**Product:** a floor-mounted six-axis industrial arm for heavy payloads.

**Who needs it and why**
- Press shops that move sheet blanks and pressed parts between large presses. The parts are heavy, the presses stand far apart, and hand loading is slow and dangerous.

**Performance**
- Payload 130 kg. Reach 3.10 m from the base's turning axis to the wrist centre.
- Load on the wrist: 1,177 Nm in roll and in tilt, 620 Nm at the tool's own rotation.
- Every joint at least 100°/s, tool rotation at least 200°/s.
- The base reaches 180° either way. The tool tilts at least 100° either way.

**Size and mass**
- No more than 2,200 kg, so that plant lift trucks can place it.
- Base within 1,300 × 900 mm on the floor.

**Must fit**
- Existing foundation plates: hole circle 800 mm, three places 7.5° apart at each corner. The outer two take M24 bolts, the middle one a Ø45 guide sleeve.
- Tool face to ISO 9409-1-160-11-M12.
- Our existing control cabinet, 400 V, average draw 3.6 kW.

**Environment and use**
- Oil mist, scale and washing: IP67.
- Customer power, signals and air at 10 bar must reach the upper arm without lines hanging outside the lower arm.
- After any stop, staff must be able to free each joint by hand control, without drive power.

**Volume and cost**
- 300 arms a year.
- Works cost below €40,000 without the cabinet.

**Our shop**
- A mid-sized machine builder with sheet metal work, welding, machining, gear cutting, grinding, painting and assembly. Foundries, forges, moulders, heat treaters, spring makers, printing bureaus, electronics assemblers and drive makers supply us.

**Design reasoning**

**What the stretched arm asks of the shoulder**

The worst case is the arm stretched level with 130 kg on it. I estimate 392 kg for everything beyond the elbow, so 522 kg with the load. On a lower arm of 1,280 mm that is 522 × 9.81 × 1.28 = 6.6 kNm about the shoulder. With the lower arm and linkage it comes to about 8.7 kNm.

The wrist rating sets a second case. 1,177 Nm from 130 kg puts the load 0.92 m from the tilt axis. With the load at the tool face, the upper arm needs about 4.0 kNm. Carrying it 0.72 m further out adds 0.9, so 4.9 kNm.

A plain serial arm would put the elbow's motor and reducer, 24 and 85 kg, at the elbow. That adds 1.4 kNm to axis 2, which would also have to hold the upper arm's own moment: about 15 kNm in all. I choose a parallel linkage instead. Both drives sit at the shoulder, facing each other. The left one turns the lower arm; the right one turns a crank, whose rod pulls on the upper arm's tail. The upper arm's moment then goes through the crank into the frame, and axis 2 never sees it.

The linkage needs a usable angle, so the controller keeps the two arms between 20° and 160°. Reach must hold inside that limit. With the shoulder 300 mm forward, the lower arm leaning 85° and the upper arm 15° down, I get 300 + 1,275 + 1,527 = 3,102 mm.

Crank and tail are 490 mm long. At 20° the rod's lever is 168 mm, so 4.9 kNm pulls 29 kN and the drive's peak of 12.8 kNm pulls 76 kN. The rod is 64 × 62 mm with shallow flutes, about 3,400 mm², which gives 22 MPa.

**Holding 8.7 kNm with a 30 Nm motor**

Through 201:1 at 85 %, a motor with 30 Nm at standstill holds 5.1 kNm. Without help, axis 2 would need 51 Nm from its motor all shift long. A larger motor costs money and heat, and a gas cylinder needs its charge looked after. I use a spring balancer between the elbow and a pin 285 mm above axis 2. Its moment grows with the lean, as the load's does.

Two nested springs give about 33 N/mm, 4.8 kN upright and 14.5 kN after the full 292 mm stroke. At full lean the lever is 282 mm, so they return 4.1 kNm. The worst remainder, near 70°, is about 4.8 kNm. The balancer hangs outside the left ear, so its shaft works as a cantilever: 14.5 kN × 153 mm on Ø60 with a Ø25 bore is 108 MPa, at a filleted shoulder. The 0.8 mm fillet makes that about 270, so its fatigue must still be worked out.

**The other axes**

Axis 1 carries no weight moment, only acceleration. Its hollow reducer gives 207:1 and takes 12.25 kNm at peak. Against roughly 3,900 kg·m² stretched and loaded, full speed takes about 0.6 s.

The same motor serves axes 1, 2 and 3, and a smaller one of 8 Nm serves axes 4, 5 and 6. Two motor types keep purchasing and spares cheap.

I could drive the wrist through nested shafts from behind the elbow, but they would fill the tube that the cables need. The motors of axes 5 and 6 therefore sit in the wrist. They weigh 16 kg together and cost axis 3 about 0.2 kNm.

Axis 4 must be hollow for those cables. A bought hollow reducer would be simple, but the cost limit decides for three spur stages that we hob ourselves: 113/17 × (84/17)² = 162:1, for 1,210 Nm lasting. The flanks run as quenched, without grinding. Two eccentric bushes set the play of the last mesh from outside, and I expect about 4.4 arc minutes in the whole train.

Axis 5 goes through a bevel gearbox, three spur gears and a flat 71:1 reducer, 199:1 in all. The reducer limits it to 1,220 Nm. Axis 6 has a 105:1 reducer behind the tool flange and gives 670 Nm.

**Iron, sand and a few exceptions**

The large links are hollow, tapered and full of bosses. Welded boxes would need many plates, stress relief and still all the machining. At 300 a year, permanent tooling for eight or more large castings is hard to recover. I take ductile iron, cast in packages of printed sand cores, with 3 mm of stock on machined faces. Stiffness sets the sections: 490 mm above axis 2 the lower arm measures 262 × 172 mm with 18 mm walls, and 12.8 kNm gives only about 18 MPa there.

The five aluminium covers and the shoulder flange are simple enough for ordinary patterns. Pins and shafts are turned from 42CrMo4, gears from 16MnCr5. Brackets are laser-cut sheet. Motors, reducers, bearings, seals and plugs are bought.

**A full turn, and the ends of travel**

A fixed stop on the base would take its own width out of the circle. I use a lever that a dog on the frame flips over, so the base reaches 180° both ways and stops about 3° beyond. Six polyurethane dampers catch the arm and linkage 1° past their software limits. They are sized for an overrun at 250 mm/s, about 16 J at axis 2. A full-speed crash carries about 2.6 kJ, and they don't absorb that. End stops must hold at full load and speed. The buffers miss that: axis 2, the linkage and the upper end of axis 3 need bigger ones, and its lower end a first one, without loss of reach. These and the base's lever, which meets about 7.2 kJ, must be worked out and tested for that.

**Cables through five joints**

All lines enter at a plate on the base's rear box; those for the arm pass a sealed transit and rise through a Ø100 tube in axis 1. Between a clamp on the frame and one in the lower arm, 745 mm hang free through axis 2; pulled taut they would need 680. The customer lines leave at the elbow for a plug bracket on the arm housing. The leads of motor 6 wind onto a drum at R60, which takes 251 mm for 240° of tilt.

Each brake has its own guarded button on the rear plate, fed with 24 V taken ahead of the stop circuits. With the cabinet dead, a 24 V supply on the same two pins does the job. The arm has to be slung before a button is pressed. Forgotten once, that drops half a tonne, so a sign screwed on beside the buttons warns of it.

**Building and servicing it**

The axis 1 reducer joins frame and base from below. Crank and lower arm, joined on their cross roller bearing, go between the cheeks, and the shoulder reducers and motors follow from outside. The upper arm is built at the bench, then hung on two elbow shafts that are drawn in. A lock nut sets the bearings' preload. Rod, balancer, extender and wrist follow, then harness, covers and oil. Two screws in the balancer's head hold its piston while it is hung or removed. It is welded shut, so it is changed as a unit.

**Check against the brief**

- Payload 130 kg: to be tested. Axis 2 needs about 4.8 of 5.1 kNm. Axis 3 needs 4.9 of 5.1 with the load fully out. First the arm must be weighed, and the motors' heat worked out over the press cycle.
- Reach: met, 3,102 mm against 3,100.
- Wrist load: tilt to be tested, with 1,220 Nm against 1,177 plus about 30 for the wrist's own overhang. Rotation to be tested: 8 × 105 × 0.8 = 670 against 620, once the maker confirms the assumed 0.8. Roll to be tested, with 1,210 against about 1,207 at standstill in its worst pose: the motor gives 8 × 113/17 × (84/17)² × 0.94 = 1,220 Nm, of which the gears bear 1,210. Wheels of 83 teeth would give 1,190 and miss by about 1 %, and the 2,400 Nm peak covers moves, not a long hold. That leaves 3 Nm to spare, so the wrist must be weighed and roll tested under full load.
- Speed: met, 110, 130, 130, 150, 120 and 240°/s, with at most 4,355 of the motors' 4,500 rpm. On axes 2 and 3 full torque at full speed is 13.7 kW from a 5.5 kW motor, so only for the length of a move.
- Turning and tilt: met, 180° and 120° either way.
- Mass: met, 1,910 of 2,200 kg. Base: met, about 1,154 × 798 mm within 1,300 × 900.
- Foundation plate: met, M24, Ø45 and M24 at 7.5° on 800 mm. Tool face: met, eleven M12 on 160 mm round a Ø100 recess.
- IP67: to be tested. Bolted covers, reducers and motors have O-rings or gaskets; the elbow cap relies on its press fit and needs sealant. The customer plug must be bought to IP67, and axis 5's support bearing needs a lip seal, not in the model yet.
- 400 V: met, a main motor induces 330 V at full speed. Existing cabinet: not shown; the buyer must confirm 24 A, and 60 A at peak, for each of axes 1 to 3. Average draw of 3.6 kW: to be worked out for the same cycle, then tested; the balancer serves it.
- Customer lines: met, inside the lower arm, with air to 16 bar.
- Hand release: met, with the arm slung.
- Volume of 300: served by large castings without permanent tooling, but not shown until foundry and shop capacity are reckoned.
- Cost: not costed. Two motor types, unground tooth flanks and printed cores are meant to serve it; quotes and hours must be summed against €40,000 before release.

Axis 3 at its lower end has no damper yet, only drive and brake. Other weak spots stay open: axes 4, 5 and 6 have no damper either, and the harm of an overrun must be worked out. The crank's bearing journal is milled, so its 0.02 mm of interference lies within the scatter; it must be ground to k5. The tilt housing is hard to feed and may hold a void, so the foundry must settle its feeders, and first castings are radiographed.

**Drawn with the small buffers**

The model that follows still has the small buffers. For people's safety they hold up its release, as does the test of the base's lever.

design.py (build123d, millimetres) builds the pieces and their assembly, and ends with product, the parts list, where each made piece names the folder of its shop programs. Its other words: bodies: what moves as one, the first standing still; joins: how the copies of a body hold; joints: a tree, each at 0 in the pose drawn; stops: copies that meet at the end of a range; loops: pins that close a linkage; couples: gears, screws, belts and cables; followers: pushed along until they touch; springs: their two ends; cables: drawn only; order: each copy with the way it comes from, and how far; show: about six seconds of the product at work; stands: false if it is held, hung or bolted down; mounted: what a wall, door or bench holds; pushed: stays until it is moved on; yearly: how many are made in a year; spec: the ratings, loads, sizes and flows of such a product; drives: what moves each axis; tools: tool points with their payload; tolerances: datums, sizes and fits that matter, by piece. Part 1 of 5:

FILE: design.py
"""Each link has X forward, Y to its left and Z up."""
import math
from collections import namedtuple
from functools import cache

from build123d import *


X, Y, Z = Vector(1, 0, 0), Vector(0, 1, 0), Vector(0, 0, 1)
SUB = Mode.SUBTRACT
STOCK = 3  # machining stock on castings
SNUG, TIGHT, HEAVY = 0.01, 0.02, 0.05  # interference of bearing rings: k5 on small shafts, m6 and N7, and n6 and P7 over 100 across
SLIDING = 0.02  # play of a bearing ring that floats, and of a keyed shaft that is pushed in by hand
SHRUNK = {16: 0.02, 20: 0.03, 25: 0.04, 32: 0.04, 35: 0.05}  # interference of keyed hubs, which are warmed to go on
DIAMOND_LAND = 1.6  # what is left of a diamond pin's round, on either side
SHIM = 1  # shim rings are chosen on assembly, from 0.5 to 1.5
GROOVES = {2: (3, 1.5), 3: (4.2, 2.3)}  # for an O-ring's cord: width, depth
Circlip = namedtuple("Circlip", "groove width thickness band")
CIRCLIPS = {80: Circlip(83.5, 2.65, 2.5, 5.5), 72: Circlip(75, 2.65, 2.5, 4.5), 47: Circlip(49.5, 1.85, 1.75, 4), 20: Circlip(19, 1.3, 1.2, -2.6)}  # DIN 472 in bores, DIN 471 on the shaft of 20
PITCH = {3: 0.5, 4: 0.7, 5: 0.8, 6: 1, 8: 1.25, 10: 1.5, 12: 1.75, 16: 2, 18: 1.5, 20: 2.5, 24: 3, 27: 2}  # M18 and M27 are fine
CLEAR = {3: 3.4, 4: 4.5, 5: 5.5, 6: 6.6, 8: 9, 10: 11, 12: 13.5, 16: 17.5, 20: 22}
HEAD = {3: 5.5, 4: 7, 5: 8.5, 6: 10, 8: 13, 10: 16, 12: 18, 16: 24, 20: 30, 24: 36}
SOCKET = {3: 2.5, 4: 3, 5: 4, 6: 5, 8: 6, 10: 8, 12: 10, 16: 14, 20: 17, 24: 19}
KEYS = {16: (5, 5, 3), 20: (6, 6, 3.5), 25: (8, 7, 4), 32: (10, 8, 5), 35: (10, 8, 5)}  # DIN 6885: width, height, depth in the shaft


def polar(r, angle, u=0, v=0):
    return u + r * math.cos(math.radians(angle)), v + r * math.sin(math.radians(angle))


def circle_of(n, r, centre=(0, 0, 0), way=Z):
    """n places on a bolt circle, symmetric about both axes."""
    u, v = (Y, Z) if way.X else (X, Z) if way.Y else (X, Y)
    return [Vector(centre) + u * a + v * b for a, b in (polar(r, (k + 0.5) * 360 / n) for k in range(n))]


def corners(a, b):
    return [(a, b), (-a, b), (-a, -b), (a, -b)]


def journal(bearing):
    return bearing[0] + (HEAVY if bearing[0] > 100 and bearing not in FLOATING else TIGHT if bearing[0] > 40 else SNUG)


def housing(bearing):
    return bearing[1] + (SLIDING if bearing in FLOATING else -HEAVY if bearing[1] > 100 else -TIGHT)


# ---- Axes and pose
SHOULDER_X, SHOULDER_Z = 300, 814.5
LOWER_L, CRANK_L = 1280, 490
ARM_UP, ARM_L, FLANGE_L = 280, 1505.5, 200
PAYLOAD = 130  # kg
Q1, Q2, Q3, Q5 = 70, 37, 14, 76
AXIS2 = Vector(SHOULDER_X, 0, SHOULDER_Z)
RANGE_2, RANGE_3, RANGE_5 = (-42, 85), (-20, 120), 120
ELBOW_SWING = 70  # the controller keeps 20 to 160 degrees between the arms, so axes 2 and 3 reach the ends of their ranges only together
OVERRUN = 1  # degrees past the end of a range, where a damper touches
DAMPER, SMALL_DAMPER = (50, 40), (40, 20)  # across, high; they stop an overrun at the 250 mm/s of manual mode (16 J at axis 2), not a crash at full speed

# ---- Base
BASE_PLAN = [(399, -230, 30), (399, 230, 30), (215, 399, 40), (-290, 399, 200), (-790, 320), (-790, -320), (-290, -399, 200), (215, -399, 40)]
BASE_UNDER, BASE_TOP, BOX_TOP, NECK_ROOF, NECK_TOP = 15, 100, 210, 192, 227
BASE_SIDE = [(420, BASE_UNDER), (420, BASE_TOP), (-385, BASE_TOP, 25), (-405, BOX_TOP), (-757, BOX_TOP), (-708, BASE_UNDER)]
NECK = [(0, 80), (275, 80), (275, 98), (222, 112, 14), (222, 160, 12), (183, 188, 18), (183, NECK_TOP + STOCK), (0, NECK_TOP + STOCK)]
BASE_ROOM = [(371, -218, 20), (371, 218, 20), (204, 371, 20), (-375, 355, 20), (-375, -355, 20), (204, -371, 20)]
NECK_ROOM = [(0, 0), (194, 0), (194, 146, 10), (154, 174, 8), (154, NECK_ROOF - STOCK, 2), (56, NECK_ROOF - STOCK), (56, 240), (0, 240)]
BOX_ROOM = [(-425, -352, 20), (-425, 352, 20), (-682, 312, 20), (-682, -312, 20)]
BOX_FLOOR, BOX_REAR = 35, -700
FLOOR_R, FLOOR_STEP, FLOOR_SEAT = 400, 7.5, 98  # twelve holes of 30 on a circle of 800
FLOOR_HOLES = [(*polar(FLOOR_R, a + k * FLOOR_STEP), FLOOR_SEAT) for a in (45, 135, 225, 315) for k in (-1, 1, 0)]
FLOOR_BOLTS = [p for k, p in enumerate(FLOOR_HOLES) if k % 3 < 2]
FOOT, SLEEVE_SEAT = (366, 434, -84, 84, 20), (45, 25)  # 45 H7 in each foot, for the guide sleeves of the foundation plate
GAUGE_PAD, GAUGE_PAD_AT, GAUGE_PIN = (100, 95), Vector(285, -102, 112), (305, -70)  # at 0 of axes 1 and 2 a pin of 12 x 350 comes in through the lower arm's open foot, and drops through the frame into this pad
SYNC_ANGLE, SYNC_R, SYNC_HOLES = 225, 294, [(-20, -10), (-20, 10)]  # the sync plate points at the mark of axis 1, from under the dog's path
SYNC_AT = Rot(0, 0, SYNC_ANGLE) * Pos(SYNC_R, 0, FLOOR_SEAT) * Rot(0, 0, 180)
LID_X, LID_SEAT, LID, LID_T = -570, 203, (270, 590), 3
FOAM_T, GASKET_T, GASKET_STOP = 3, 2, (6.4, 10)  # the gaskets of closed-cell foam, as cut and as squeezed; each screw draws down on a steel ring that sticks in its hole
DUCT, TRANSIT_X, TRANSIT_T, TRANSIT_Z, TRANSIT_SPREAD = (-80, 80, BOX_FLOOR, 134), -425, 30, 72, 1.6
TRANSIT_SQUEEZE, TRANSIT_STOP = 2, 8
LID_DRAIN = (126, 184, 198, 230, 10)
LID_WINDOW, PANEL_WINDOW = (214, 534, 20), (492, 106, 12)
LID_HOLES = [(u, v) for u in (-122, 122) for v in range(-282, 283, 94)] + corners(41, 282)
PANEL_Z, PANEL, PANEL_T = 112, (540, 150), 4
PANEL_HOLES = [(u, v) for u in range(-258, 259, 86) for v in (-64, 64)] + [(-258, 0), (258, 0)]
HAN_AT, HAN_CUT, HAN_HOLES = [(-165, -20), (0, -20)], (112, 36), corners(65, 16)  # Han 24 B bulkhead housings
ROUND_AT, ROUND_CUT, ROUND_HOLES = (190, -20), 28, corners(15, 15)
AIR_AT, BULKHEAD_HOLE = (108, -20), 20.4
BUTTON_AT, BUTTON_PITCH, BUTTON_D, BUTTON_PINS = (130, 28), 26, 12, 5
BUTTONS = [(BUTTON_PITCH * (k - 2.5), 0) for k in range(6)]
SIGN_AT, SIGN, SIGN_T, SIGN_HOLES = (-30, 30), (120, 36), 1, [(-54, 0), (54, 0)]  # warns that the arm must be slung before a button is pressed
BOARD_T, SPACER_L = 1.6, 15
BRAKE_BOARD, BRAKE_HOLES = (190, 44), corners(88, 14) + [(0, 14), (0, -14)]
SMB_AT, SMB, SMB_HOLES = (-565, -200), (160, 100), corners(73, 43)
RESOLVER_PLUGS, LINK_PLUG, CELL_PLUG = [(22 * k - 55, 40) for k in range(6)], (-68, -8), (68, 18)
BRAKE_PLUGS = [(-45, -14), (45, -14)]
BATTERY_AT, BATTERY_HOLES, EARTH_AT = (-565, -95), [(-44, 0), (44, 0)], (-560, 235)
STOP_Y, STOP_Z, STOP_T, STOP_LEAN, STOP_PAD = 346, 55, 40, 20, 135
STOP_LEVER = [(26, -28, 20), (44, 90), (30, 253, 20), (56, 290, 4), (56, 302, 4), (-56, 302, 4), (-56, 290, 4), (-30, 253, 20), (-44, 90), (-26, -28, 20)]  # leaning, its lower nose stands 14 above the dog's milled underside
STOP_HOLES, STOP_PLAY = [(-60, -38), (60, -38)], 1

# ---- Harness: each lead's diameter and its place (u, v) in the bundle; a motor has a power and a resolver cable
STRANDS = {1: ((14, 10, 30), (6, -1, 31)), 2: ((14, 35, -4), (6, 34, 7)), 3: ((14, -35, -4), (6, -34, 7)),
           4: ((9, 3, -0.5), (5.5, 16, -9)), 5: ((9, 13, 1), (5.5, 22, -6)), 6: ((9, 4, 10), (5.5, -21, -7)),
           "customer": ((16, -9, -10), (12, 6, -12), (19, -12, 8.5))}

# ---- Bought drives, all inner sizes
Motor = namedtuple("Motor", "side corner length pilot shaft out stator gap bolts")
MAIN = Motor(170, 31, 187, 114, 32, 48, 158, 110, 100)
SMALL = Motor(104, 18, 175, 70, 16, 50, 92, 58, 54)
MOTOR_TAIL = 64  # of a motor's length lies behind the stator: rear shield, brake, resolver and end wall
SHAFT_SHOULDER, CENTRE_THREAD = {MAIN: 4, SMALL: 5}, (5, 12.5)  # from the flange; the small motor's shaft ends in a centre hole DIN 332-D M5
COIL_END = 8  # the tooth coils stand out of the stack at either end
MAIN_FLANGE, SMALL_FLANGE, SMALL_SEAT, COVER_L, COVER_HOLES = 20, 12, 120, 65, corners(75, 42)
GLAND_Z, GLAND_Y, GLAND_PLATE, GLAND_T, GLAND_WINDOW, GLAND_HOLES = 32, -82, (68, 48), 4, 40, [(-27, 0), (27, 0)]  # the plug passes through the window
GLAND_WAYS, MAIN_SOCKET, SIDE_SOCKET = [(-3.6, 14), (7.2, 6)], -6, Vector(SMALL.side / 2, -22, -60)
MOTOR_PLUGS, PLUG_NOSE = {MAIN: (36, 22, 30), SMALL: (30, 16, 26)}, 4  # flat plugs: wide, thick, long
Reducer = namedtuple("Reducer", "length carrier core pilot bolts bolt_r bolt screws screw_r screw flange")
TURN_GEAR = Reducer(98, 400, 360, (200, 8), 16, 135, 16, 24, 244, 12, (48, 76))
ARM_GEAR = Reducer(113, 310, 284, (150, 8), 12, 120, 16, 24, 205, 12, (105, 123))
TILT_GEAR = Reducer(53, 146, 134, (60, 4), 12, 45, 10, 12, 98, 8, (43, 55))
TOOL_GEAR = Reducer(68, 136, 120, (0, 0), 8, 36, 10, 24, 90, 8, (29, 53))
TURN_SPIGOT, ARM_SEAT, ARM_SPIGOT, TILT_SEAT, TILT_RIM, TOOL_SPIGOT, TOOL_SPIGOT_L = 460, 370, 340, 176, 216, 150, 10
RATIO_1, RATIO_23, RATIO_5, RATIO_6 = 25, 201, 71, 105
CENTRE_GEAR, PINION_1 = 182, 22  # pitch radii
CENTRE_BEARING, CENTRE_SEAT = (130, 165, 18), 423
DRAIN = Vector(-233, 0, 25)  # oil plug in the case of the axis 1 reducer

# ---- Frame
RING_Z, FLOOR_Z, LIFT_Y = NECK_TOP + TURN_GEAR.flange[1], (407, 443), 380
RING_BOSS_R, RING_BOSS_Z, RING_BOSSES = 290, 336, [a for a in range(0, 360, 15) if abs(a - 270) > 15]
FLOOR_PLAN = [(400, -270), (400, 270), (140, 270), (140, LIFT_Y, 6), (-200, LIFT_Y, 6), (-200, 290, 30), (-280, 190, 80), (-280, -190, 80), (-200, -290, 30), (-200, -LIFT_Y, 6), (140, -LIFT_Y, 6), (140, -270)]
CHEEK_IN, CHEEK_OUT, CHEEK_R, CHEEK_WALL = 200, 295, 267, 21
LEFT_CHEEK = [(398, 431, 24), (SHOULDER_X, SHOULDER_Z, CHEEK_R), (72, 431, 24)]
RIGHT_CHEEK = [*LEFT_CHEEK[:2], (-82, 1010, 32), (-92, 958, 28), (-45, 712, -80), LEFT_CHEEK[2]]
FRONT_WALL = [(-250, 400), (250, 400), (250, 690), (200, 690), (200, 610), (180, 610), (180, 463, 18), (-125, 463, 18), (-125, 600, 5), (-200, 600), (-200, 690), (-250, 690)]
OUTPUT_Y = 192
SEAT_Y = OUTPUT_Y + ARM_GEAR.flange[0]
FLANGE_Y, FLANGE_RIM, FLANGE_SEAT, FLANGE_TOP, FLANGE_PLUGS = OUTPUT_Y + ARM_GEAR.flange[1], 12, 23, 26, [(0, 158), (0, -158)]
FLANGE_PLUG_SEAT = FLANGE_TOP - 1.5
MOTOR_1 = Vector(*polar(CENTRE_GEAR + PINION_1 + 0.5, 132), 450)
PILOT_1, PINION_WAY = 10, (58, 55)  # under motor 1: the depth of its pilot, and the cored passage for its pinion, across and deep
FILLER = Vector(-150, -110, FLOOR_Z[1] - 1.5)  # oil plug of axis 1
STUD = Vector(0, -383, 988)
ANCHOR = Vector(SHOULDER_X, 253, SHOULDER_Z + 285)  # lower pin of the balancer
CABLE_WINDOW, CORE_WINDOW = (262, 530), (215, 345, 470, 580, 40)
CLAMP_AT, CLAMP_HOLES = (345, 10), [(-22, -20), (-22, 20)]

# ---- Lower arm: z, rear, front, half width, corner radius
ARM_ROWS = [(0, -110, 194, 114, 20), (110, -52, 204, 116, 20), (220, 6, 203, 120, 20), (340, 8, 193, 126, 20), (490, 6, 178, 131, 20), (640, 4, 163, 130, 20),
            (790, 0, 147, 126, 20), (930, -7, 128, 124, 20), (1030, -25, 112, 133, 20), (1120, -45, 97, 141, 18), (1200, -56, 79, 143, 14), (1280, -59, 59, 143, 10)]
ARM_ROOM = [(-10, -90, 172, 93, 14), (110, -30, 184, 96, 14), (220, 27, 183, 100, 14), (340, 28, 174, 107, 14), (490, 24, 160, 113, 14), (640, 22, 145, 112, 14),
            (790, 18, 127, 108, 14), (930, 11, 101, 101, 14), (1030, -1, 76, 90, 14), (1140, -21, 50, 84, 14)]
HUB_R, HUB_Y, EAR_R, EAR_IN, EAR_OUT, FORK_Z = 205, -146, 62, 104, 146, 1120
STOP_LUG, LUG_R, LUG_HALF, LUG_Y, DAMPER_R, DAMPER_Y = 57, 262, 20, (138, 190), 234, 165
REAR_STOP, CRANK_STOP, TAIL_STOP = Vector(-32, -55, 440), Vector(-312, -158, -120), Vector(-310, 55, -46)  # on lower arm, crank and arm housing
CRANK_MARK = 66
ARM_CLAMP, ARM_CLAMPS, CLAMP_STUD = (54, 91), [Vector(101, 8, 340), Vector(56, 8, 930)], 12  # bore, and middle to the foot
FRAME_CLAMP = Vector(200, 22, FLOOR_Z[1] + ARM_CLAMP[1])
CROSS_ROLLER, ELBOW_BEARING, ROD_BEARING, EYE_BEARING = (150, 210, 25), (60, 95, 23), (40, 80, 23), (35, 72, 28)
ELBOW_Y, LOBE_Y, LOBE_IN, ELBOW_THREAD, ELBOW_COLLAR, SHAFT_FILLET = 115, 100, 48, 22, 70, 0.8
# The elbow's shafts are oiled and drawn in at room temperature, with 80 kN at most, by a hollow ram and a stud in their screw's thread; they stop on the floors of their seats.
# The left bearing stands against the hanger shaft's collar. The right one slides on its shaft, where a lock nut under the cap sets the preload of both
ELBOW_FIT, PIN_FIT = 0.08, 0.05  # interference of the elbow's shafts, and of the rod's pins in their forks
LOCK_NUTS, LOCK_NUT_T = {35: 52, 60: 80}, 9  # KMK 7 and KMK 12: thread, outside
SHAFT_Y, HANGER_Y = 70, 44  # where the elbow's shafts end; the left one carries the balancer and sits deeper
EAR_SEAL, ROD_SEAL, ROD_SEAL_Y = (60, 80, 7), (50, 72, 8), 16  # the ear's seal lies flush with its inner face, clear of the bearing's cage

# ---- Crank and rod
DISC_R, DISC_IN, LUG_IN, LUG_OUT, PIN_D = 275, -150, 35, 58, 50
CRANK_ROWS = [(-190, -188, -153, 150), (-290, -184, -136, 108), (-390, -138, -88, 78), (-CRANK_L, -86, -39, 54)]  # x, outer, inner, half height
ROD_HALF, ROD_EYE, ROD_FACE, ROD_FLUTE = 32, 54, 32, (36, 1100, 8)

# ---- Balancer, from its upper pin downward
BALANCER_Y, SHELL_D, SHELL_WALL, SHELL_Z, EYE_R, EYE_FOOT, EYE_T = 291.5, 216, 5, (-750, -76), 47, 66, 40  # the shell is cold-drawn cylinder tube, its bore H9 as sold
EYE_IN = BALANCER_Y - EYE_BEARING[2] / 2
SHELL_BORE, SHORTEST = SHELL_D - 2 * SHELL_WALL, LOWER_L - (ANCHOR.Z - SHOULDER_Z)
PISTON_TOP, PISTON_T, PISTON_HUB, SPRING_SEAT, PULL_D = -110, 16, 45, -742, 36
SPRING_PILOT, GUIDE_RING, WIPER = (122, 10), (SHELL_BORE - 3.4, SHELL_BORE - 0.4, -13, -3), (PULL_D, 44, 6)
PISTON_VENTS, VENT_D, VENT_R = 4, 16, 45  # the air passes through the piston, inside the inner spring
JACK_HOLES, BREATHER_AT = [(-66, 0), (66, 0)], Vector(48, 0, SHELL_Z[0] - 10)
SPRINGS = {"outer": (19, 200, 11), "inner": (15, 154, 15)}  # wire, outside, active coils; peened, ends ground, the outer wound right and the inner left, packed with grease
SPRING_FREE = 760  # 33 N/mm: 4.8 kN with the arm upright, 14.5 kN at full lean; a full stroke is 455 MPa, up to 680


def balancer_length(q2):
    height = ANCHOR.Z - SHOULDER_Z
    return math.sqrt(LOWER_L**2 + height**2 - 2 * LOWER_L * height * math.cos(math.radians(q2)))


STRETCH = balancer_length(Q2) - SHORTEST
PULL_L = SHORTEST - EYE_FOOT + PISTON_TOP - PISTON_HUB
SPRING_L = PISTON_TOP - PISTON_T - STRETCH - SPRING_SEAT

# ---- Arm housing and axis 4; places in the gear case are (y, z) from axis 4
GEAR_FACE, GEAR_WALL, NOSE = -290, -262, 165
BARREL = [(88, -275), (135, -275), (135, -264), (118, -258, 12), (118, 122, 8), (127, 132, 4), (127, NOSE + STOCK, 2), (99, NOSE + STOCK), (99, 105), (96, 95), (96, -240), (88, -250)]
NECK_SIDE = [(0, 0, 60), (118, 62, 20), (122, 215, 20), (-182, 215, 20), (-180, 105, 20), (-140, 55, 20)]
TAIL_SIDE = [(-CRANK_L, 0, 58), (-335, -22, 22), (-150, 25, 20), (-150, 110, 20), (-300, 184, -100)]
NECK_HALF, TAIL_HALF, PAD_Z = 98, 75, 134
TAIL_END = -CRANK_L - 50  # the housing stands on this flat while the nose is bored
GEAR_CASE = [(13, 6, 195), (242, -122, 20), (278, 0, 20), (278, 65, 20), (243, 140, 20), (205, 170, 20)]
MODULE, RING_MODULE, Z_RING, Z_WHEEL, Z_PINION = 2, 2.5, 113, 84, 17
# Each mesh is cut with 0.1 modules of backlash, 0.20 and 0.25; growth and ovality from the quench take 0.18 of it at most.
THINNING = 0.05
# The second shaft runs in two eccentric bushes, which are turned from outside with a pin spanner while the case is shut, and screwed down by the same holes, counted from their marks.
# One hole changes the play at the ring gear by 0.045 at most; it is set to 0.03 to 0.08 at the tightest tooth. As drawn it is 0.10, and 4.4 arc minutes in the whole train
ECCENTRIC, BUSH_D, BUSH_L, BUSH_FLANGE, BUSH_BOLT_R, BUSH_STEP = 0.3, 56, 22, (82, 5), 36, 12
SEAT_ANGLE, BUSH_HOLE = 33, 11
BUSH_TURN = SEAT_ANGLE - BUSH_HOLE * BUSH_STEP
SEAT_B = polar(RING_MODULE * (Z_RING + Z_PINION) / 2, SEAT_ANGLE)
BUSH_SCREWS = [polar(BUSH_BOLT_R, SEAT_ANGLE + a, *SEAT_B) for a in (0, 120, 240)]
SHAFT_B = polar(ECCENTRIC, BUSH_TURN, *SEAT_B)
SHAFT_A = polar(MODULE * (Z_WHEEL + Z_PINION) / 2 + ECCENTRIC, -54, *SEAT_B)  # no turn of the bushes narrows this mesh
MOTOR_4 = polar(MODULE * (Z_WHEEL + Z_PINION) / 2, -102, *SHAFT_A)
WHEEL_T, WHEEL_AT, PINION_AT, RING_AT, GEAR_ROOF, GEAR_TOP, GEAR_RIM = 20, {"A": 4, "B": 27}, {"A": (24, 48), "B": (47, 95)}, (50, 94), 99, 123, 14  # behind the gear face
WHEEL_BORE, KEY_L = {"A": 25, "B": 35}, {"A": 22, "B": 20}  # at 2400 Nm on axis 4 the second seat bears 89 MPa of bending and 43 of torsion, and its fit holds 540 Nm against 361
GEAR_BOLT_R = 184
GEAR_SCREWS = [polar(GEAR_BOLT_R, a, *GEAR_CASE[0][:2]) for a in (78, 108, 138, 168, 198, 232)] + [(100, -162), (245, -125), (238, 138)]
GEAR_DOWELS = [polar(GEAR_BOLT_R, 183, *GEAR_CASE[0][:2]), (205, 168)]
FRONT_BEARING, REAR_BEARING, SHAFT_BEARING, TILT_BEARING = (150, 210, 38), (140, 190, 32), (20, 47, 14), (90, 125, 18)
FLOATING = (CENTRE_BEARING, CROSS_ROLLER, TILT_BEARING)  # k5 on the shaft and H6 in the housing, which leaves them their own clearance
FRONT_SEAT, TUBE_END, RING_WEB, RING_BOLT_R, RING_DOWEL = 150, GEAR_FACE - RING_AT[0], 18, 51, (0, 55)
SLEEVE_NOSE = 6  # the cable sleeve reaches into the arm tube, inside an O-ring
LEAD_CLAMP = (32, 32)
LEAD_CLAMPS = [Vector(70, NECK_HALF + LEAD_CLAMP[1], 118), Vector(-300, TAIL_HALF + LEAD_CLAMP[1], 60)]
PLATE_AT, PLATE_HOLES = Vector(-247, -LOBE_Y, 160), [(-128, 0), (-84, 0)]
PLUG_AT, PLUG_HOLES, LEAD_AT = (160, 38), corners(26, 26), (175, 99)
GUIDE_AT, GUIDE_HOLES = Vector(345, -LOBE_Y, 92), [(-285, 72), (-250, 79)]
GROMMET_AT, GROMMET_HOLE = (36, 0), 38
DATUM_AT, DATUM_PLATE, DATUM_T = Vector(46, -68, ARM_UP + 125), (22, 24), 2

# ---- Arm tube and extender, along axis 4
JOINT_X, JOINT_R, JOINT_BOLT_R, JOINT_T, WRIST_X, WRIST_R, WRIST_BOLT_R, PILOT_D = 600, 120, 105, 25, 1010, 113, 100, 170
TUBE_FLATS, EXTENDER_FLATS, TUBE_WINDOW, WRIST_HOLE, SPIGOT_GAP = 176, 164, (255, 380, -31, 31, 30), 12, 0.07
TIE_AT, TIE_PLATE, TIE_T, TIE_HOLES = Vector(455, -81, 0), (70, 58), 2, [(0, -23), (0, 23)]

# ---- Wrist, from the wrist centre
WRIST_REAR, FORK_IN, FORK_OUT, PAD_Y = WRIST_X - ARM_L, 102, 125, 72
TOOL_FLATS = 193  # across the tilt housing and its reducer, which pass the fork's cast faces at 5.5
Z_DRIVE, Z_IDLER, TILT_GEARS = 25, 70, (138, 156)
IDLER_X, IDLER_SEAT, IDLER_TOP = -MODULE * Z_IDLER, TILT_GEARS[0] + 2, TILT_GEARS[1] + 2
IDLER_CLIPS = IDLER_SEAT + SHAFT_BEARING[2]
BEVEL_X, BEVEL_Y, BEVEL_IN, BEVEL_BOLT_R = IDLER_X - MODULE * (Z_IDLER + Z_DRIVE) / 2, -75, 65, 44
OVAL_SCREWS = [polar(124, a) for a in (-90, -32, 32, 90)] + [(-125, 111), (-125, -111), (-235, 103), (-235, -103), (-313, 42), (-313, -42)]
OVAL_T, OVAL_ROOM, OVAL_SEAT, OVAL_PLUGS = 45, 35, 12, [(-243, 52), (-138, -72)]
SIDE_T, SIDE_SEAT, SIDE_REAR = 32, 10, -245
SIDE_SCREWS = [polar(94, a + turn, x) for x, turn in ((0, 0), (SIDE_REAR, 180)) for a in (-90, -30, 30, 90)] + [(SIDE_REAR / 2, 94), (SIDE_REAR / 2, -94)]
LEAD_HOLE, LEAD_Y, LEAD_RUN, LEAD_TIE = (-252, -44), (134.7, 142.2), 70, -45  # under the side cover: where the leads of motor 6 come in, their planes, their fixed run, and the angle of their strap
LEAD_CLIPS, CLIP_TAB = [(-200, -LEAD_RUN), (-38, LEAD_RUN)], 12
DRUM_R, DRUM_WALL, DRUM_Y, DRUM_FLOOR = 55.5, 3, (FORK_OUT + 3, 147), 2
TILT_TOP, TILT_FLOOR, TILT_FACE, TILT_WALL, TOOL_X, MOTOR_6 = -105, 60, 103, 55, 156, 22
TILT_PLUG, TRUNNION_Y, TILT_COLLAR, PINION_SCREW = Vector(73, 0, 94.5), 98, 85, 97
TRUNNION_SEAT, TRUNNION_BORE, TRUNNION_BOLT_R, TRUNNION_HEADS = 90, 58, 37, 120
DRUM_SCREWS, DRUM_SLEEVE, DRUM_WASHER = [(TRUNNION_BOLT_R, 0), (-TRUNNION_BOLT_R, 0)], (6.4, 9), (6.4, 12, 1.6)  # steel sleeves keep the screws' force off the plastic
CAP_GASKET = (1, 0.8)  # as cut and as squeezed
CAP_T, CAP_HOLES, FINS = 30, corners(50, 50), [-88 + 9 * k for k in range(5)] + [-8 + 9 * k for k in range(5)]

# ---- Turned pieces: outside and inside as (diameter, from, to); a pair of diameters is a cone
Turned = namedtuple("Turned", "outside inside chamfer", defaults=[(), 0.6])
STOP_PIN = Turned([(20.05, 0, 96)])
CABLE_TUBE = Turned([(155.8, 0, 7.8), (110, 7.8, 245)], [(100, 0, 245)])
FRAME_PIN = Turned([(PIN_D + 0.08, -45, 0), (62, 0, EYE_IN - ANCHOR.Y), (EYE_BEARING[0], EYE_IN - ANCHOR.Y, 70)])
ELBOW_L, HANGER_L = (ELBOW_Y + ELBOW_BEARING[2] - y for y in (SHAFT_Y, HANGER_Y))
ELBOW_END = ELBOW_L + LOCK_NUT_T + 2
ELBOW_SHAFT = Turned([(journal(ELBOW_BEARING), 0, LOBE_Y + 2 - SHAFT_Y), (ELBOW_BEARING[0] - SLIDING, LOBE_Y + 2 - SHAFT_Y, ELBOW_L - 1), (ELBOW_BEARING[0], ELBOW_L - 1, ELBOW_END)], [(CLEAR[16], 0, 50), (25, 50, ELBOW_END)])
HANGER_SHAFT = Turned([(journal(ELBOW_BEARING), 0, HANGER_L), (ELBOW_COLLAR, HANGER_L, 110), ((ELBOW_COLLAR, 58), 110, 134), (58, 134, EYE_IN - HANGER_Y), (EYE_BEARING[0], EYE_IN - HANGER_Y, 272)],
                      [(CLEAR[16], 0, 50), (25, 50, 272)])  # 110 MPa at the bearing, at full lean
PIN_THREADS = {name: (p.outside[-1][2], p.outside[-1][1] + EYE_BEARING[2] - 1) for name, p in (("Frame pin", FRAME_PIN), ("Hanger shaft", HANGER_SHAFT))}  # M35 x 1.5, from and to
ELBOW_CAP = Turned([(ELBOW_BEARING[1] + 0.07, -6, 0), (104, 0, 9), ((104, 56), 9, 22), ((56, 40), 22, 42)], [(84, -6, 6)])
ROD_PIN = Turned([(ROD_BEARING[0], -42, 11.5), (PIN_D + PIN_FIT, 11.5, LUG_OUT), (62, LUG_OUT, LUG_OUT + 5)])
ROD_SLEEVE = Turned([(62, -66, -LUG_OUT - 0.2), (PIN_D + PIN_FIT, -LUG_OUT - 0.2, -11.5)], [(25, -66, -56), (CLEAR[16], -56, -43), (ROD_BEARING[0] + 0.04, -43, -11.5)])
BALANCER_HEAD = Turned([(SHELL_BORE - 0.3, -86, SHELL_Z[1]), (SHELL_D, SHELL_Z[1], -EYE_FOOT)], [(CLEAR[20], -86, -EYE_FOOT)])
FOOT_TOP = SPRING_SEAT + SPRING_PILOT[1]
BALANCER_FOOT = Turned([(70, -775, BREATHER_AT.Z), (SHELL_D, BREATHER_AT.Z, SHELL_Z[0]), (SHELL_BORE - 0.3, SHELL_Z[0], SPRING_SEAT), (SPRING_PILOT[0], SPRING_SEAT, FOOT_TOP)], [(44, -775, FOOT_TOP)])
GUIDE_BUSH = Turned([(44.08, -36, 0), (54, 0, 4)], [(PULL_D + 0.18, -36, 4)])  # pressed in, it leaves 0.09 on the plated rod
PISTON = Turned([(60, -PISTON_HUB, -PISTON_T - SPRING_PILOT[1]), (SPRING_PILOT[0], -PISTON_T - SPRING_PILOT[1], -PISTON_T), (SHELL_BORE - 1.6, -PISTON_T, 0)], [(CLEAR[20], -PISTON_HUB, -21), (33, -21, 0)])
RING_GEAR = Turned([(150, SHIM, RING_AT[0]), (RING_MODULE * (Z_RING + 2), *RING_AT)], [(REAR_BEARING[0] + 0.1, SHIM, RING_AT[0]), (70, RING_AT[0], RING_AT[0] + RING_WEB), (230, RING_AT[0] + RING_WEB, RING_AT[1])])
CABLE_SLEEVE = Turned([(70.08, -SLEEVE_NOSE, RING_WEB), (76, RING_WEB, RING_WEB + 4), (70, RING_WEB + 4, 78)], [(56, -SLEEVE_NOSE, 78)])
ECCENTRIC_BUSH = Turned([(BUSH_FLANGE[0], -BUSH_FLANGE[1], 0), (BUSH_D - SLIDING, 0, BUSH_L)], [(38, BUSH_L - SHAFT_BEARING[2] - 2, BUSH_L)])  # before it is bored off centre
WHEELS = {k: Turned([(MODULE * (Z_WHEEL + 2), 0, WHEEL_T)], [(d, 0, WHEEL_T)], 1 if k == "B" else 0.6) for k, d in WHEEL_BORE.items()}
# The motor's pinion slides onto the keyed shaft by hand; a screw in the shaft's end, tightened to 6 Nm against the brake, clamps its hub to the shaft's shoulder
MOTOR_PINION_AT, MOTOR_PINION_T, HUB_D, END_WASHER = WHEEL_AT["A"] - 1, 22, 27, (CLEAR[5], 22, 4)
HUB_END = GEAR_FACE - GEAR_WALL - 1 + SHAFT_SHOULDER[SMALL] - MOTOR_PINION_AT
SLIDING_BORE, CLAMPED_AT = SMALL.shaft + SHRUNK[SMALL.shaft] + SLIDING, SMALL.out + 1  # the washer stays 1 clear of the shaft's end
WASHER_SEAT = HUB_END - SHAFT_SHOULDER[SMALL] + CLAMPED_AT
MOTOR_PINION = Turned([(HUB_D, HUB_END, 0), (MODULE * (Z_PINION + 2), 0, MOTOR_PINION_T)], [(SLIDING_BORE, HUB_END, WASHER_SEAT), (END_WASHER[1] + 0.4, WASHER_SEAT, MOTOR_PINION_T)])
PINION_MODULE = {"A": MODULE, "B": RING_MODULE}
SEAT_D = {k: d + SHRUNK[d] for k, d in WHEEL_BORE.items()}
SEAT_START = WHEEL_AT["A"] + WHEEL_T + 1  # below it the second shaft is thinner, and passes the first wheel
WHEEL_SEATS = {"A": [(SEAT_D["A"], 0, PINION_AT["A"][0])], "B": [(27, 0, SEAT_START), (SEAT_D["B"], SEAT_START, PINION_AT["B"][0])]}
PINION_SHAFTS = {k: Turned([(journal(SHAFT_BEARING), -14, 0), *WHEEL_SEATS[k], (PINION_MODULE[k] * (Z_PINION + 2), a, b), (25, b, GEAR_ROOF), (journal(SHAFT_BEARING), GEAR_ROOF, GEAR_ROOF + 14)]) for k, (a, b) in PINION_AT.items()}
SHAFT_ROOTS = {"A": [], "B": [(d / 2, z) for d, _, z in PINION_SHAFTS["B"].outside[:3]] + [(d / 2, z) for d, z, _ in PINION_SHAFTS["B"].outside[4:]]}  # filleted shoulders
TILT_WHEEL = Turned([(MODULE * (Z_IDLER + 2), *TILT_GEARS)], [(20, *TILT_GEARS)])
IDLER = Turned([*TILT_WHEEL.outside, (60, TILT_GEARS[1], IDLER_TOP)], [(40, TILT_GEARS[0], IDLER_SEAT), (housing(SHAFT_BEARING), IDLER_SEAT, IDLER_TOP)])
IDLER_PIN = Turned([(20.05, 105, FORK_OUT), (26, FORK_OUT, IDLER_SEAT), (SHAFT_BEARING[0] - SNUG, IDLER_SEAT, IDLER_TOP)])  # the standing ring slides on
DRIVE_PINION = Turned([(20 - SLIDING, 40, 80), (28, 80, TILT_GEARS[0] - 1), (MODULE * (Z_DRIVE + 2), TILT_GEARS[0] - 1, TILT_GEARS[1] + 1)])
TRUNNION = Turned([(TILT_BEARING[0] - 2 * SLIDING, TRUNNION_SEAT, 105), (journal(TILT_BEARING), 105, FORK_OUT), (100, FORK_OUT, DRUM_Y[0])],
                  [(TRUNNION_BORE, TRUNNION_SEAT, DRUM_Y[0])])  # two fingers reach the plug of motor 6 through it
TOOL_FLANGE = Turned([(170, TOOL_X - 3, 175), (200, 175, FLANGE_L)], [(TOOL_GEAR.carrier + 0.04, TOOL_X - 3, TOOL_X), (30, TOOL_X, FLANGE_L - 19), (91, FLANGE_L - 19, FLANGE_L - 8), (100, FLANGE_L - 8, FLANGE_L)])  # ISO 9409-1-160-11-M12
SHEET_T = 3  # brackets, bent at a radius of one thickness


# ---- Sketches
def top(z):
    return Plane.XY.offset(z)


def side(y):
    return Plane.XZ.offset(-y)


def front(x):
    return Plane.YZ.offset(x)


def polygon(plane, points, r=0):
    """A polygon; a third number rounds that corner, r all others."""
    spots, ends = [Vector(p[0], p[1]) for p in points], []
    for k, p in enumerate(spots):
        radius = points[k][2] if len(points[k]) > 2 else r
        a, b = (spots[k - 1] - p).normalized(), (spots[(k + 1) % len(spots)] - p).normalized()
        half = math.acos(max(-1, min(1, a.dot(b)))) / 2
        ends.append((p + a * (radius / math.tan(half)), p + (a + b).normalized() * (radius / math.sin(half) - radius), p + b * (radius / math.tan(half))) if radius else (p,))
    edges = []
    for here, there in zip(ends, ends[1:] + ends[:1]):
        edges += [Edge.make_three_point_arc(*here)] if len(here) > 1 else []
        edges += [Edge.make_line(here[-1], there[0])] if (here[-1] - there[0]).length > 1e-6 else []
    return plane * Face(Wire(edges))


def belt(plane, circles, grow=0):
    """The outline that runs anticlockwise round circles (u, v, r); a negative radius is a hollow."""
    circles = [(u, v, r + grow) for u, v, r in circles]
    pairs = list(zip(circles, circles[1:] + circles[:1]))
    normals = [math.degrees(math.atan2(b[1] - a[1], b[0] - a[0]) - math.acos((a[2] - b[2]) / math.dist(a[:2], b[:2]))) for a, b in pairs]
    edges = []
    for k, (a, b) in enumerate(pairs):
        sweep = (normals[k] - normals[k - 1]) % 360 - (360 if a[2] < 0 else 0)
        edges.append(Edge.make_three_point_arc(*(polar(a[2], normals[k] - sweep * t, *a[:2]) for t in (1, 0.5, 0))))
        edges.append(Edge.make_line(polar(a[2], normals[k], *a[:2]), polar(b[2], normals[k], *b[:2])))
    return plane * Face(Wire(edges))


def oblong(plane, u0, u1, v0, v1, r=0):
    return polygon(plane, [(u0, v0), (u1, v0), (u1, v1), (u0, v1)], r)


def centred(plane, size, r=0, u=0, v=0):
    return oblong(plane, u - size[0] / 2, u + size[0] / 2, v - size[1] / 2, v + size[1] / 2, r)


def octagon(plane, flats, corner, r=0, v=0):
    a, b = flats / 2, flats / 2 - corner
    return polygon(plane, [(p, q + v) for p, q in [(a, -b), (a, b), (b, a), (-b, a), (-a, b), (-a, -b), (-b, -a), (b, -a)]], r)


def tooth_outline(plane, teeth, module):
    """Involute teeth of 20 degrees, with the root that a hob leaves; a tooth points along the plane's x."""
    pitch = module * teeth / 2
    base, tip, root = pitch * math.cos(math.radians(20)), pitch + module, pitch - 1.25 * module
    involute = lambda r: math.degrees(math.tan(t := math.acos(min(1, base / r))) - t)
    half = lambda r: math.degrees((math.pi / 2 - THINNING) * module / 2 / pitch) + involute(pitch) - involute(r)
    low = max(base, root + 0.3 * module)
    foot = min(half(low) + math.degrees((0.9 * module + low - root) / 4 / root), 0.93 * 180 / teeth)
    flank = [(root, foot), ((2 * root + low) / 3, half(low) + math.degrees(0.09 * module / root)), (low, half(low)), ((low + tip) / 2, half((low + tip) / 2)), (tip, half(tip))]
    edges = []
    for k in range(teeth):
        a = k * 360 / teeth
        run = [polar(r, a - h) for r, h in flank] + [polar(tip, a)] + [polar(r, a + h) for r, h in flank[::-1]] + [polar(root, a + 180 / teeth), polar(root, a + 360 / teeth - foot)]
        edges += [Edge.make_three_point_arc(*run[i:i + 3]) for i in range(0, 12, 2)]
    return plane * Face(Wire(edges))


def half_section(piece):
    """The (r, z) outline of a turned piece, its outer edges broken."""
    def run(steps):
        return [(d / 2, z) for ds, *zs in steps for d, z in zip(ds if isinstance(ds, tuple) else (ds, ds), zs)]
    z0, z1, inner, chamfer = piece.outside[0][1], piece.outside[-1][2], run(piece.inside), piece.chamfer
    inner = [(0, z0), (0, inner[0][1])] + inner if inner and inner[0][1] > z0 else inner
    inner = inner + [(0, inner[-1][1]), (0, z1)] if inner and inner[-1][1] < z1 else inner or [(0, z0), (0, z1)]
    points = [Vector(p) for p in dict.fromkeys(run(piece.outside) + inner[::-1])]
    out = []
    for before, p, after in zip(points[-1:] + points, points, points[1:] + points[:1]):
        a, b = p - before, after - p
        square = p.X > (0 if p.Y in (z0, z1) else 12.5) and a.cross(b).Z > 0 and abs(a.dot(b)) < 1e-6 and min(a.length, b.length) > 2.2 * chamfer
        out += [p - a.normalized() * chamfer, p + b.normalized() * chamfer] if square else [p]
    return [(p.X, p.Y) for p in out]


# ---- Features, added to or taken from the part that is being built
def at(point, way=Z, x=None):
    return Location(Plane(Vector(point), x_dir=x or (Y if abs(way.X) > 0.999 else X - way * way.X), z_dir=way))


def cylinder(point, way, d, length):
    return Solid.make_cylinder(d / 2, length, Plane(at(point, way)))


def spun(section, point=(0, 0, 0), way=Z):
    return at(point, way) * Solid.revolve(polygon(Plane.XZ, section), 360, Axis.Z)


def slab(face, reach, start=0, end=0):
    """An extrusion whose first and last rim are rounded."""
    solid, way = Solid.extrude(face, reach), reach.normalized()
    for radius, level in ((start, face.center().dot(way)), (end, (face.center() + reach).dot(way))):
        if radius:
            solid = solid.fillet(radius, [e for e in solid.edges() if all(abs((e @ t).dot(way) - level) < 1e-3 for t in (0, 0.5, 1))])
    return solid


def drafted(first, last, r):
    """A loft with draft from the first face, rounded at the last."""
    solid = Solid.make_loft([first.outer_wire(), last.outer_wire()], ruled=True)
    return solid.fillet(r, solid.faces().sort_by_distance(last.center())[0].edges())


def notch(point, way, outward, width, length, draft=0):
    """Room for a screw's head, open toward the rim; draft is what each wall falls back over the length."""
    floor, mouth = (oblong(top(z), -r, 2.5 * width + r, -r, r, r) for z, r in ((0, width / 2), (length, width / 2 + draft)))
    return at(point, way, outward.normalized()) * (Solid.make_loft([floor.outer_wire(), mouth.outer_wire()], ruled=True) if draft else Solid.extrude(floor, Z * length))


def keyway(d, z0, z1, play=0.0):
    """A key on a shaft of d along Z, on its +X side, or with play the slot for it in a hub."""
    width, height, depth = KEYS[d]
    return Solid.extrude(oblong(top(z0), 0, d / 2 - depth + height + play, -width / 2, width / 2), Z * (z1 - z0))


# ---- Machined features. places lie on the finished face, way points at the tool; d is a diameter or (length, width, corner radius)
Cut = namedtuple("Cut", "kind name places way d depth inner above")


def feature(kind):
    def cut(name, places, way, d, depth=0, inner=0, above=0):
        return Cut(kind, name, [Vector(p) for p in (places if isinstance(places, list) else [places])], way, d, depth, inner, above or (STOCK + 1 if kind in ("face", "spigot", "flat") else STOCK + 2 if kind == "back" else 0))
    return cut


faced, bored, spigot, flat, back_faced, grooved, keyseat, channel = map(feature, ("face", "bore", "spigot", "flat", "back", "groove", "keyseat", "channel"))
drilled, reamed, tapped, tapped_through, sunk, skimmed = map(feature, ("drill", "ream", "tap", "tap through", "sink", "turn"))
LEAD = 0.8  # lead-in of bores and spigots


def core_size(d):
    return round(d - PITCH[d], 1)


def circlip_groove(places, way, d):
    """places lie on the flank toward the tool."""
    return grooved("circlip groove", places, way, CIRCLIPS[d].groove, inner=d, above=CIRCLIPS[d].width)


def mark(axis, place, way):
    """Synchronisation marks stand side by side at 0 of their axis."""
    return drilled(f"mark of axis {axis}", place, way, 5, 2)


def rim_mark(axis, centre, r, angle):
    way = X.rotate(Axis.Y, -angle)
    return mark(axis, centre + way * r, way)

def cord_groove(circles):
    """In the underside of a cover, along the outline round the circles."""
    return channel("O-ring groove", (0, 0, 0), -Z, [(u, -v, r) for u, v, r in circles[::-1]], GROOVES[2][1])


def cutter(c):
    """What a feature takes away at one place, along Z."""
    if c.kind == "turn":
        return spun(c.d)
    if c.kind in ("flat", "keyseat"):
        return Solid.extrude(centred(top(0), c.d[:2], c.d[2]), Z * c.above)
    if c.kind == "channel":
        return Solid.extrude((belt(top(0), c.d, GROOVES[2][0] / 2) - belt(top(0), c.d, -GROOVES[2][0] / 2)).face(), -Z * c.depth)
    r, low = c.d / 2, -c.depth
    if c.kind == "tap":
        core, floor = core_size(c.d) / 2, low - 3 * PITCH[c.d]
        return spun([(0, 1), (r, 1), (r, low), (core, low), (core, floor), (0, floor - 0.6 * core)])
    return spun({"face": [(c.inner / 2, 0), (r, 0), (r, c.above), (c.inner / 2, c.above)],
                 "back": [(0, 0), (r, 0), (r, -c.above), (0, -c.above)],
                 "groove": [(0, 0), (r, 0), (r, -c.above), (0, -c.above)],
                 "bore": [(0, low), (r, low), (r, -LEAD), (r + LEAD, 0), (0, 0)],
                 "spigot": [(c.inner / 2, 0), (r, 0), (r, c.above), (c.inner / 2 - LEAD, c.above), (c.inner / 2 - LEAD, c.depth), (c.inner / 2, c.depth - LEAD)],
                 "ream": [(0, 1), (r, 1), (r, low), (r - 0.04, low), (r - 0.04, low - 0.6), (0, low - 0.6 - 0.6 * (r - 0.1))],
                 "drill": [(0, c.above + 1), (r, c.above + 1), (r, low), (0, low - 0.6 * r)],
                 }.get(c.kind, [(0, c.above + 1), (r, c.above + 1), (r, low), (0, low)]))


def machine(cuts):
    if cuts:
        add([at(p, c.way) * cutter(c) for c in cuts for p in c.places], mode=SUB)


def machined(blank, cuts):
    with BuildPart() as part:
        add(blank)
        machine(cuts)
    return part.part


@cache
def bar(outside, inside, chamfer):
    with BuildPart() as part:
        revolve(polygon(Plane.XZ, half_section(Turned(outside, inside, chamfer))), Axis.Z)
    return part.part


def turned(piece, roots=()):
    """roots: the inside corners (r, z) that are filleted."""
    blank = bar(tuple(piece.outside), tuple(piece.inside), piece.chamfer)
    if not roots:
        return blank
    with BuildPart() as part:
        add(blank)
        fillet([e for e in part.edges().filter_by(GeomType.CIRCLE) if any(math.dist((e.radius, e.arc_center.Z), root) < 0.01 for root in roots)], SHAFT_FILLET)
    return part.part


def on(points, z):
    return [(u, v, z) for u, v in points]


def plate(face, thickness, holes=(), windows=()):
    """A flat piece on z = 0; holes are (places, diameter)."""
    with BuildPart() as part:
        extrude(face, thickness, dir=Z)
        for places, d in holes:
            with Locations(*places):
                Cylinder(d / 2, 3 * thickness, mode=SUB)
        for window in windows:
            extrude(window, thickness, dir=Z, mode=SUB)
    return part.part


Bracket = namedtuple("Bracket", "foot foot_holes leg leg_holes")


def bracket(b):
    """Sheet bent up along x = 0. The foot lies at x < 0; the leg is drawn as (height over the bend, y). Both begin and end on the bend."""
    t, y0, y1 = SHEET_T, *sorted((b.foot[0][1], b.foot[-1][1]))
    upright = Location(Plane((2 * t, 0, 2 * t), x_dir=Z, z_dir=-X))
    foot, leg = plate(polygon(top(0), b.foot), t, b.foot_holes), plate(polygon(top(0), b.leg), t, b.leg_holes)
    with BuildPart() as part:
        revolve(oblong(front(0), y0, y1, 0, t), Axis((0, 0, 2 * t), -Y), 90)
        add([foot, upright * leg])
    return part.part


# ======== Base
def stop_slot():
    """The lever's pocket: its flanks lean as far as the lever falls."""
    low, high = (Vector(u, v).rotate(Axis.Z, -STOP_LEAN) for u, v, *_ in STOP_LEVER[:2])
    flank = [(u, STOP_Z + low.Y + (u - low.X) * (high.Y - low.Y) / (high.X - low.X)) for u in (42, 86)]
    half = [(42, -5), *flank]
    return polygon(side(STOP_Y - STOP_T / 2 - STOP_PLAY), half + [(-u, v) for u, v in half[::-1]])


@cache
def base_casting():
    with BuildPart() as hollow:  # under the plate, between ribs, feet and the stop's block
        add(slab(polygon(top(0), BASE_ROOM), Z * 72, end=8))
        add(cylinder((0, 0, 0), Z, 444, 80), mode=SUB)
        with PolarLocations(0, 4, 45):
            add([Solid.extrude(oblong(top(0), 200, 380, -12, 12), Z * 80), Solid.extrude(oblong(top(0), *FOOT), Z * 80)], mode=SUB)
        extrude(oblong(top(0), -75, 75, 292, 400, 15), 80, dir=Z, mode=SUB)
        extrude(oblong(top(0), -400, -200, -105, 105), 80, dir=Z, mode=SUB)
    with BuildPart() as part:
        extrude(polygon(top(BASE_UNDER), BASE_PLAN), BOX_TOP - BASE_UNDER, dir=Z)
        extrude(polygon(side(-420), BASE_SIDE), 840, dir=Y, mode=Mode.INTERSECT)
        sharp = [e for e in part.edges() if e.center().Z > BASE_UNDER + 1 and (len(f := [g for g in part.faces() if e in g.edges()]) == 2) and f[0].normal_at(e @ 0.5).dot(f[1].normal_at(e @ 0.5)) < 0.9]
        fillet(sharp, 11)
        revolve(polygon(Plane.XZ, NECK), Axis.Z)
        add(slab(polygon(front(-420), [(-125, 90), (125, 90), (100, 156, 25), (-100, 156, 25)]), X * 240))  # cable duct
        add(slab(oblong(top(60), -88, 88, 290, 399, 8), Z * (STOP_PAD + STOCK - 60)))
        add(slab(centred(top(90), GAUGE_PAD, 10, GAUGE_PAD_AT.X, GAUGE_PAD_AT.Y), Z * (GAUGE_PAD_AT.Z + STOCK - 90), end=4))  # pad for the calibration pendulum
        with PolarLocations(0, 4, 45):
            add(Solid.extrude(oblong(top(-STOCK), *FOOT), Z * (BASE_UNDER + 2 * STOCK)))
        add(hollow.part, mode=SUB)
        revolve(polygon(Plane.XZ, NECK_ROOM), Axis.Z, mode=SUB)
        add(slab(polygon(top(BOX_FLOOR), BOX_ROOM), Z * (186 - BOX_FLOOR), 6, 6), mode=SUB)
        extrude(oblong(front(TRANSIT_X + TRANSIT_T), *DUCT, 18), 45, dir=-X, mode=SUB)
        extrude(oblong(front(TRANSIT_X), DUCT[0] + TRANSIT_STOP, DUCT[1] - TRANSIT_STOP, *DUCT[2:], 18), 285, dir=X, mode=SUB)
        extrude(oblong(front(LID_X + LID[0] / 2 + 1), *LID_DRAIN), 40, dir=X, mode=SUB)
        extrude(centred(top(180), LID_WINDOW[:2], LID_WINDOW[2], LID_X), 40, dir=Z, mode=SUB)
        extrude(centred(front(BOX_REAR), (PANEL[0] + 8, PANEL[1] + 6), 12, 0, PANEL_Z), 80, dir=-X, mode=SUB)
        extrude(centred(front(BOX_REAR), PANEL_WINDOW[:2], PANEL_WINDOW[2], 0, PANEL_Z), 40, dir=X, mode=SUB)
        extrude(stop_slot(), STOP_T + 2 * STOP_PLAY, dir=Y, mode=SUB)
        add([cylinder((u, v, -10), Z, 30, 120) for u, v, _ in FLOOR_HOLES], mode=SUB)
    return part.part


BASE_CUTS = [
    *[faced("foot", (*polar(FLOOR_R, a), 0), -Z, 184) for a in (45, 135, 225, 315)],
    bored("guide sleeve seats", [(*p[:2], 0) for p in FLOOR_HOLES[2::3]], -Z, *SLEEVE_SEAT),
    faced("reducer bolt seat", (0, 0, NECK_ROOF), -Z, 2 * TURN_GEAR.bolt_r + 32, inner=2 * TURN_GEAR.bolt_r - 32),
    flat("connector plate seat", (BOX_REAR, 0, PANEL_Z), -X, (PANEL[0] + 4, PANEL[1] + 3, 10)),
    flat("pendulum pad", GAUGE_PAD_AT, Z, (GAUGE_PAD[0] + 8, GAUGE_PAD[1] + 8, 10)),
    reamed("gauge pin of axis 1", (*GAUGE_PIN, GAUGE_PAD_AT.Z), Z, 12, 16),
    faced("reducer face", (0, 0, NECK_TOP), Z, 376, inner=100),
    bored("reducer pilot", (0, 0, NECK_TOP), Z, TURN_GEAR.pilot[0], TURN_GEAR.pilot[1] + 0.5),
    faced("cable tube seat", (0, 0, NECK_TOP - TURN_GEAR.pilot[1] - 8), Z, 156, inner=100, above=9),
    faced("floor bolt seats", FLOOR_HOLES, Z, 48, above=6),
    faced("sync plate seat", (*polar(SYNC_R + 15, SYNC_ANGLE), FLOOR_SEAT), Z, 64),
    tapped("sync plate screws", [(SYNC_AT * Pos(p)).position for p in SYNC_HOLES], Z, 6, 12),
    flat("lid seat", (LID_X, 0, LID_SEAT), Z, (LID[0] + 4, LID[1] + 4, 12), above=8),
    flat("stop pad", (0, STOP_Y, STOP_PAD), Z, (196, 132, 10)),
    drilled("reducer bolts", circle_of(TURN_GEAR.bolts, TURN_GEAR.bolt_r, (0, 0, NECK_TOP)), Z, CLEAR[16], 37),
    tapped_through("lid screws", [(LID_X + u, v, LID_SEAT) for u, v in LID_HOLES if u > -LID_WINDOW[0] / 2], Z, 6, 17),
    tapped("lid screws in the rear wall", [(LID_X + u, v, LID_SEAT) for u, v in LID_HOLES if u < -LID_WINDOW[0] / 2], Z, 6, 14),
    tapped("stop plate screws", [(u, STOP_Y + v, STOP_PAD) for u, v in STOP_HOLES], Z, 6, 12),
    tapped("board and battery screws", [(SMB_AT[0] + u, SMB_AT[1] + v, BOX_FLOOR) for u, v in SMB_HOLES] + [(BATTERY_AT[0] + u, BATTERY_AT[1] + v, BOX_FLOOR) for u, v in BATTERY_HOLES], Z, 4, 10),
    tapped("earth screw", (*EARTH_AT, BOX_FLOOR), Z, 8, 12),
    tapped_through("connector plate screws", [(BOX_REAR, -u, PANEL_Z + v) for u, v in PANEL_HOLES], -X, 6, 18),
    reamed("stop pin", (0, 399, STOP_Z), Y, 20, 99),
    tapped("holes beside the stop pin", [(-19, 399, STOP_Z + 18), (0, 399, STOP_Z - 26)], Y, 6, 10),
    tapped("outer earth point", (BOX_REAR + 55, 343, 74), Y, 10, 12),
]


def make_base():
    return machined(base_casting(), BASE_CUTS)


def make_box_lid():
    return plate(centred(top(0), LID, 10), LID_T, [(LID_HOLES, CLEAR[6])])


def make_lid_gasket():
    return plate(centred(top(0), LID, 10), FOAM_T, [(LID_HOLES, GASKET_STOP[1])], [centred(top(0), LID_WINDOW[:2], LID_WINDOW[2])])


def around(centres, holes):
    return [(a + u, b + v) for a, b in centres for u, v in holes]


PANEL_TAPS = on(around(HAN_AT, HAN_HOLES) + around([ROUND_AT], ROUND_HOLES) + around([BUTTON_AT], BRAKE_HOLES) + around([SIGN_AT], SIGN_HOLES), PANEL_T)
PANEL_CUTS = [tapped_through("connector, spacer and sign screws", PANEL_TAPS, Z, 4, PANEL_T)]


def panel_blank():
    return plate(centred(top(0), PANEL, 10), PANEL_T, [(PANEL_HOLES, CLEAR[6]), ([ROUND_AT], ROUND_CUT), ([AIR_AT], BULKHEAD_HOLE), (around([BUTTON_AT], BUTTONS), BUTTON_D + 0.4)], [centred(top(0), HAN_CUT, 3, *p) for p in HAN_AT])


def make_connector_plate():
    return machined(panel_blank(), PANEL_CUTS)


def make_plate_gasket():
    return plate(centred(top(0), PANEL, 10), FOAM_T, [(PANEL_HOLES, GASKET_STOP[1])], [centred(top(0), PANEL_WINDOW[:2], PANEL_WINDOW[2])])


def make_measurement_board():
    return plate(centred(top(0), SMB, 3), BOARD_T, [(SMB_HOLES, 4.3)])


def make_brake_board():
    return plate(centred(top(0), BRAKE_BOARD, 3), BOARD_T, [(BRAKE_HOLES, 4.3)])


STOP_LEVER_CUTS = [reamed("pivot", (0, 0, STOP_T), Z, 20.2, STOP_T + 1)]


def lever_blank():
    return plate(polygon(top(0), STOP_LEVER), STOP_T)


def make_stop_lever():
    return machined(lever_blank(), STOP_LEVER_CUTS)


STOP_PIN_CUTS = [tapped("extractor thread", (0, 0, STOP_PIN.outside[0][2]), Z, 10, 16)]


def make_stop_pin():
    return machined(turned(STOP_PIN), STOP_PIN_CUTS)


def make_stop_plate():
    return plate(oblong(top(0), -125, 125, -52, 53, 6), SHEET_T, [(STOP_HOLES, CLEAR[6])], [centred(top(0), (170, STOP_T + 8), 3)])


SYNC_TIP = RING_Z - 5 - FLOOR_SEAT - 2 * SHEET_T
SYNC_PLATE = Bracket([(0, 20), (-34, 20, 5), (-34, -20, 5), (0, -20)], [(SYNC_HOLES, CLEAR[6])], [(0, -20), (SYNC_TIP - 20, -12, 5), (SYNC_TIP, 0, 1), (SYNC_TIP - 20, 12, 5), (0, 20)], [])


def make_sync_plate():
    return bracket(SYNC_PLATE)


def make_cable_tube():
    return turned(CABLE_TUBE)


# ======== Frame
def about_axis_2(angle):
    return Pos(AXIS2) * Rot(0, angle, 0)


# The lower arm's lug and the crank at the ends of their travel
LUG_FORWARD, LUG_BACK, CRANK_DOWN = (about_axis_2(a) for a in (RANGE_2[1] + OVERRUN - STOP_LUG, RANGE_2[0] - OVERRUN - STOP_LUG, RANGE_3[0] - OVERRUN))
LUG_GAP = LUG_HALF + DAMPER[1]
BACK_STOP = LUG_BACK * at((DAMPER_R, DAMPER_Y, LUG_GAP), -Z)


def stop_block(place, outline, y0, y1):
    return place * Solid.extrude(polygon(side(y0), outline, 4), Y * (y1 - y0))


def cheek(circles, s):
    """A hollow cheek with its reducer seat; s is +1 on the left and -1 on the right."""
    way, centre = Y * s, AXIS2
    with BuildPart() as room:
        add(slab(belt(side(s * (CHEEK_IN + CHEEK_WALL)), circles, -CHEEK_WALL), way * (CHEEK_OUT - CHEEK_IN - 2 * CHEEK_WALL)))
        add(cylinder(centre, way, 442, CHEEK_OUT), mode=SUB)
        extrude(oblong(top(0), -300, 700, -400, 400), FLOOR_Z[1], dir=Z, mode=SUB)
        add(cylinder((STUD.X, 0, STUD.Z), way, 84, CHEEK_OUT) if s < 0 else cylinder((ANCHOR.X, 0, ANCHOR.Z + 110), way, 420, CHEEK_OUT), mode=SUB)
    with BuildPart() as part:
        add(slab(belt(side(s * CHEEK_IN), circles), way * (CHEEK_OUT - CHEEK_IN), 6, 20))
        add(cylinder(centre + way * 280, way, 456, SEAT_Y + STOCK - 280))
        add(room.part, mode=SUB)
        if s > 0:  # room for the balancer's eye, and the core's window in the inner wall
            extrude(oblong(side(ANCHOR.Y + STOCK), 0, 600, ANCHOR.Z - EYE_R - 6, 1200), 60, dir=Y, mode=SUB)
            extrude(oblong(side(CHEEK_IN - 5), *CORE_WINDOW), CHEEK_WALL + 10, dir=Y, mode=SUB)
        add(cylinder(centre, way, ARM_SEAT - 2 * STOCK, 400), mode=SUB)
        core_print = Plane(at(centre + way * 252, X.rotate(Axis.Y, -14), Y))
        add(Solid.make_loft([centred(core_print.offset(d), (size, size), 0.3 * size).outer_wire() for d, size in ((235, 40), (275, 68))]), mode=SUB)
        extrude(centred(side(s * (CHEEK_IN - 5)), (64, 52), 18, *CABLE_WINDOW), 110, dir=way, mode=SUB)
    return part.part
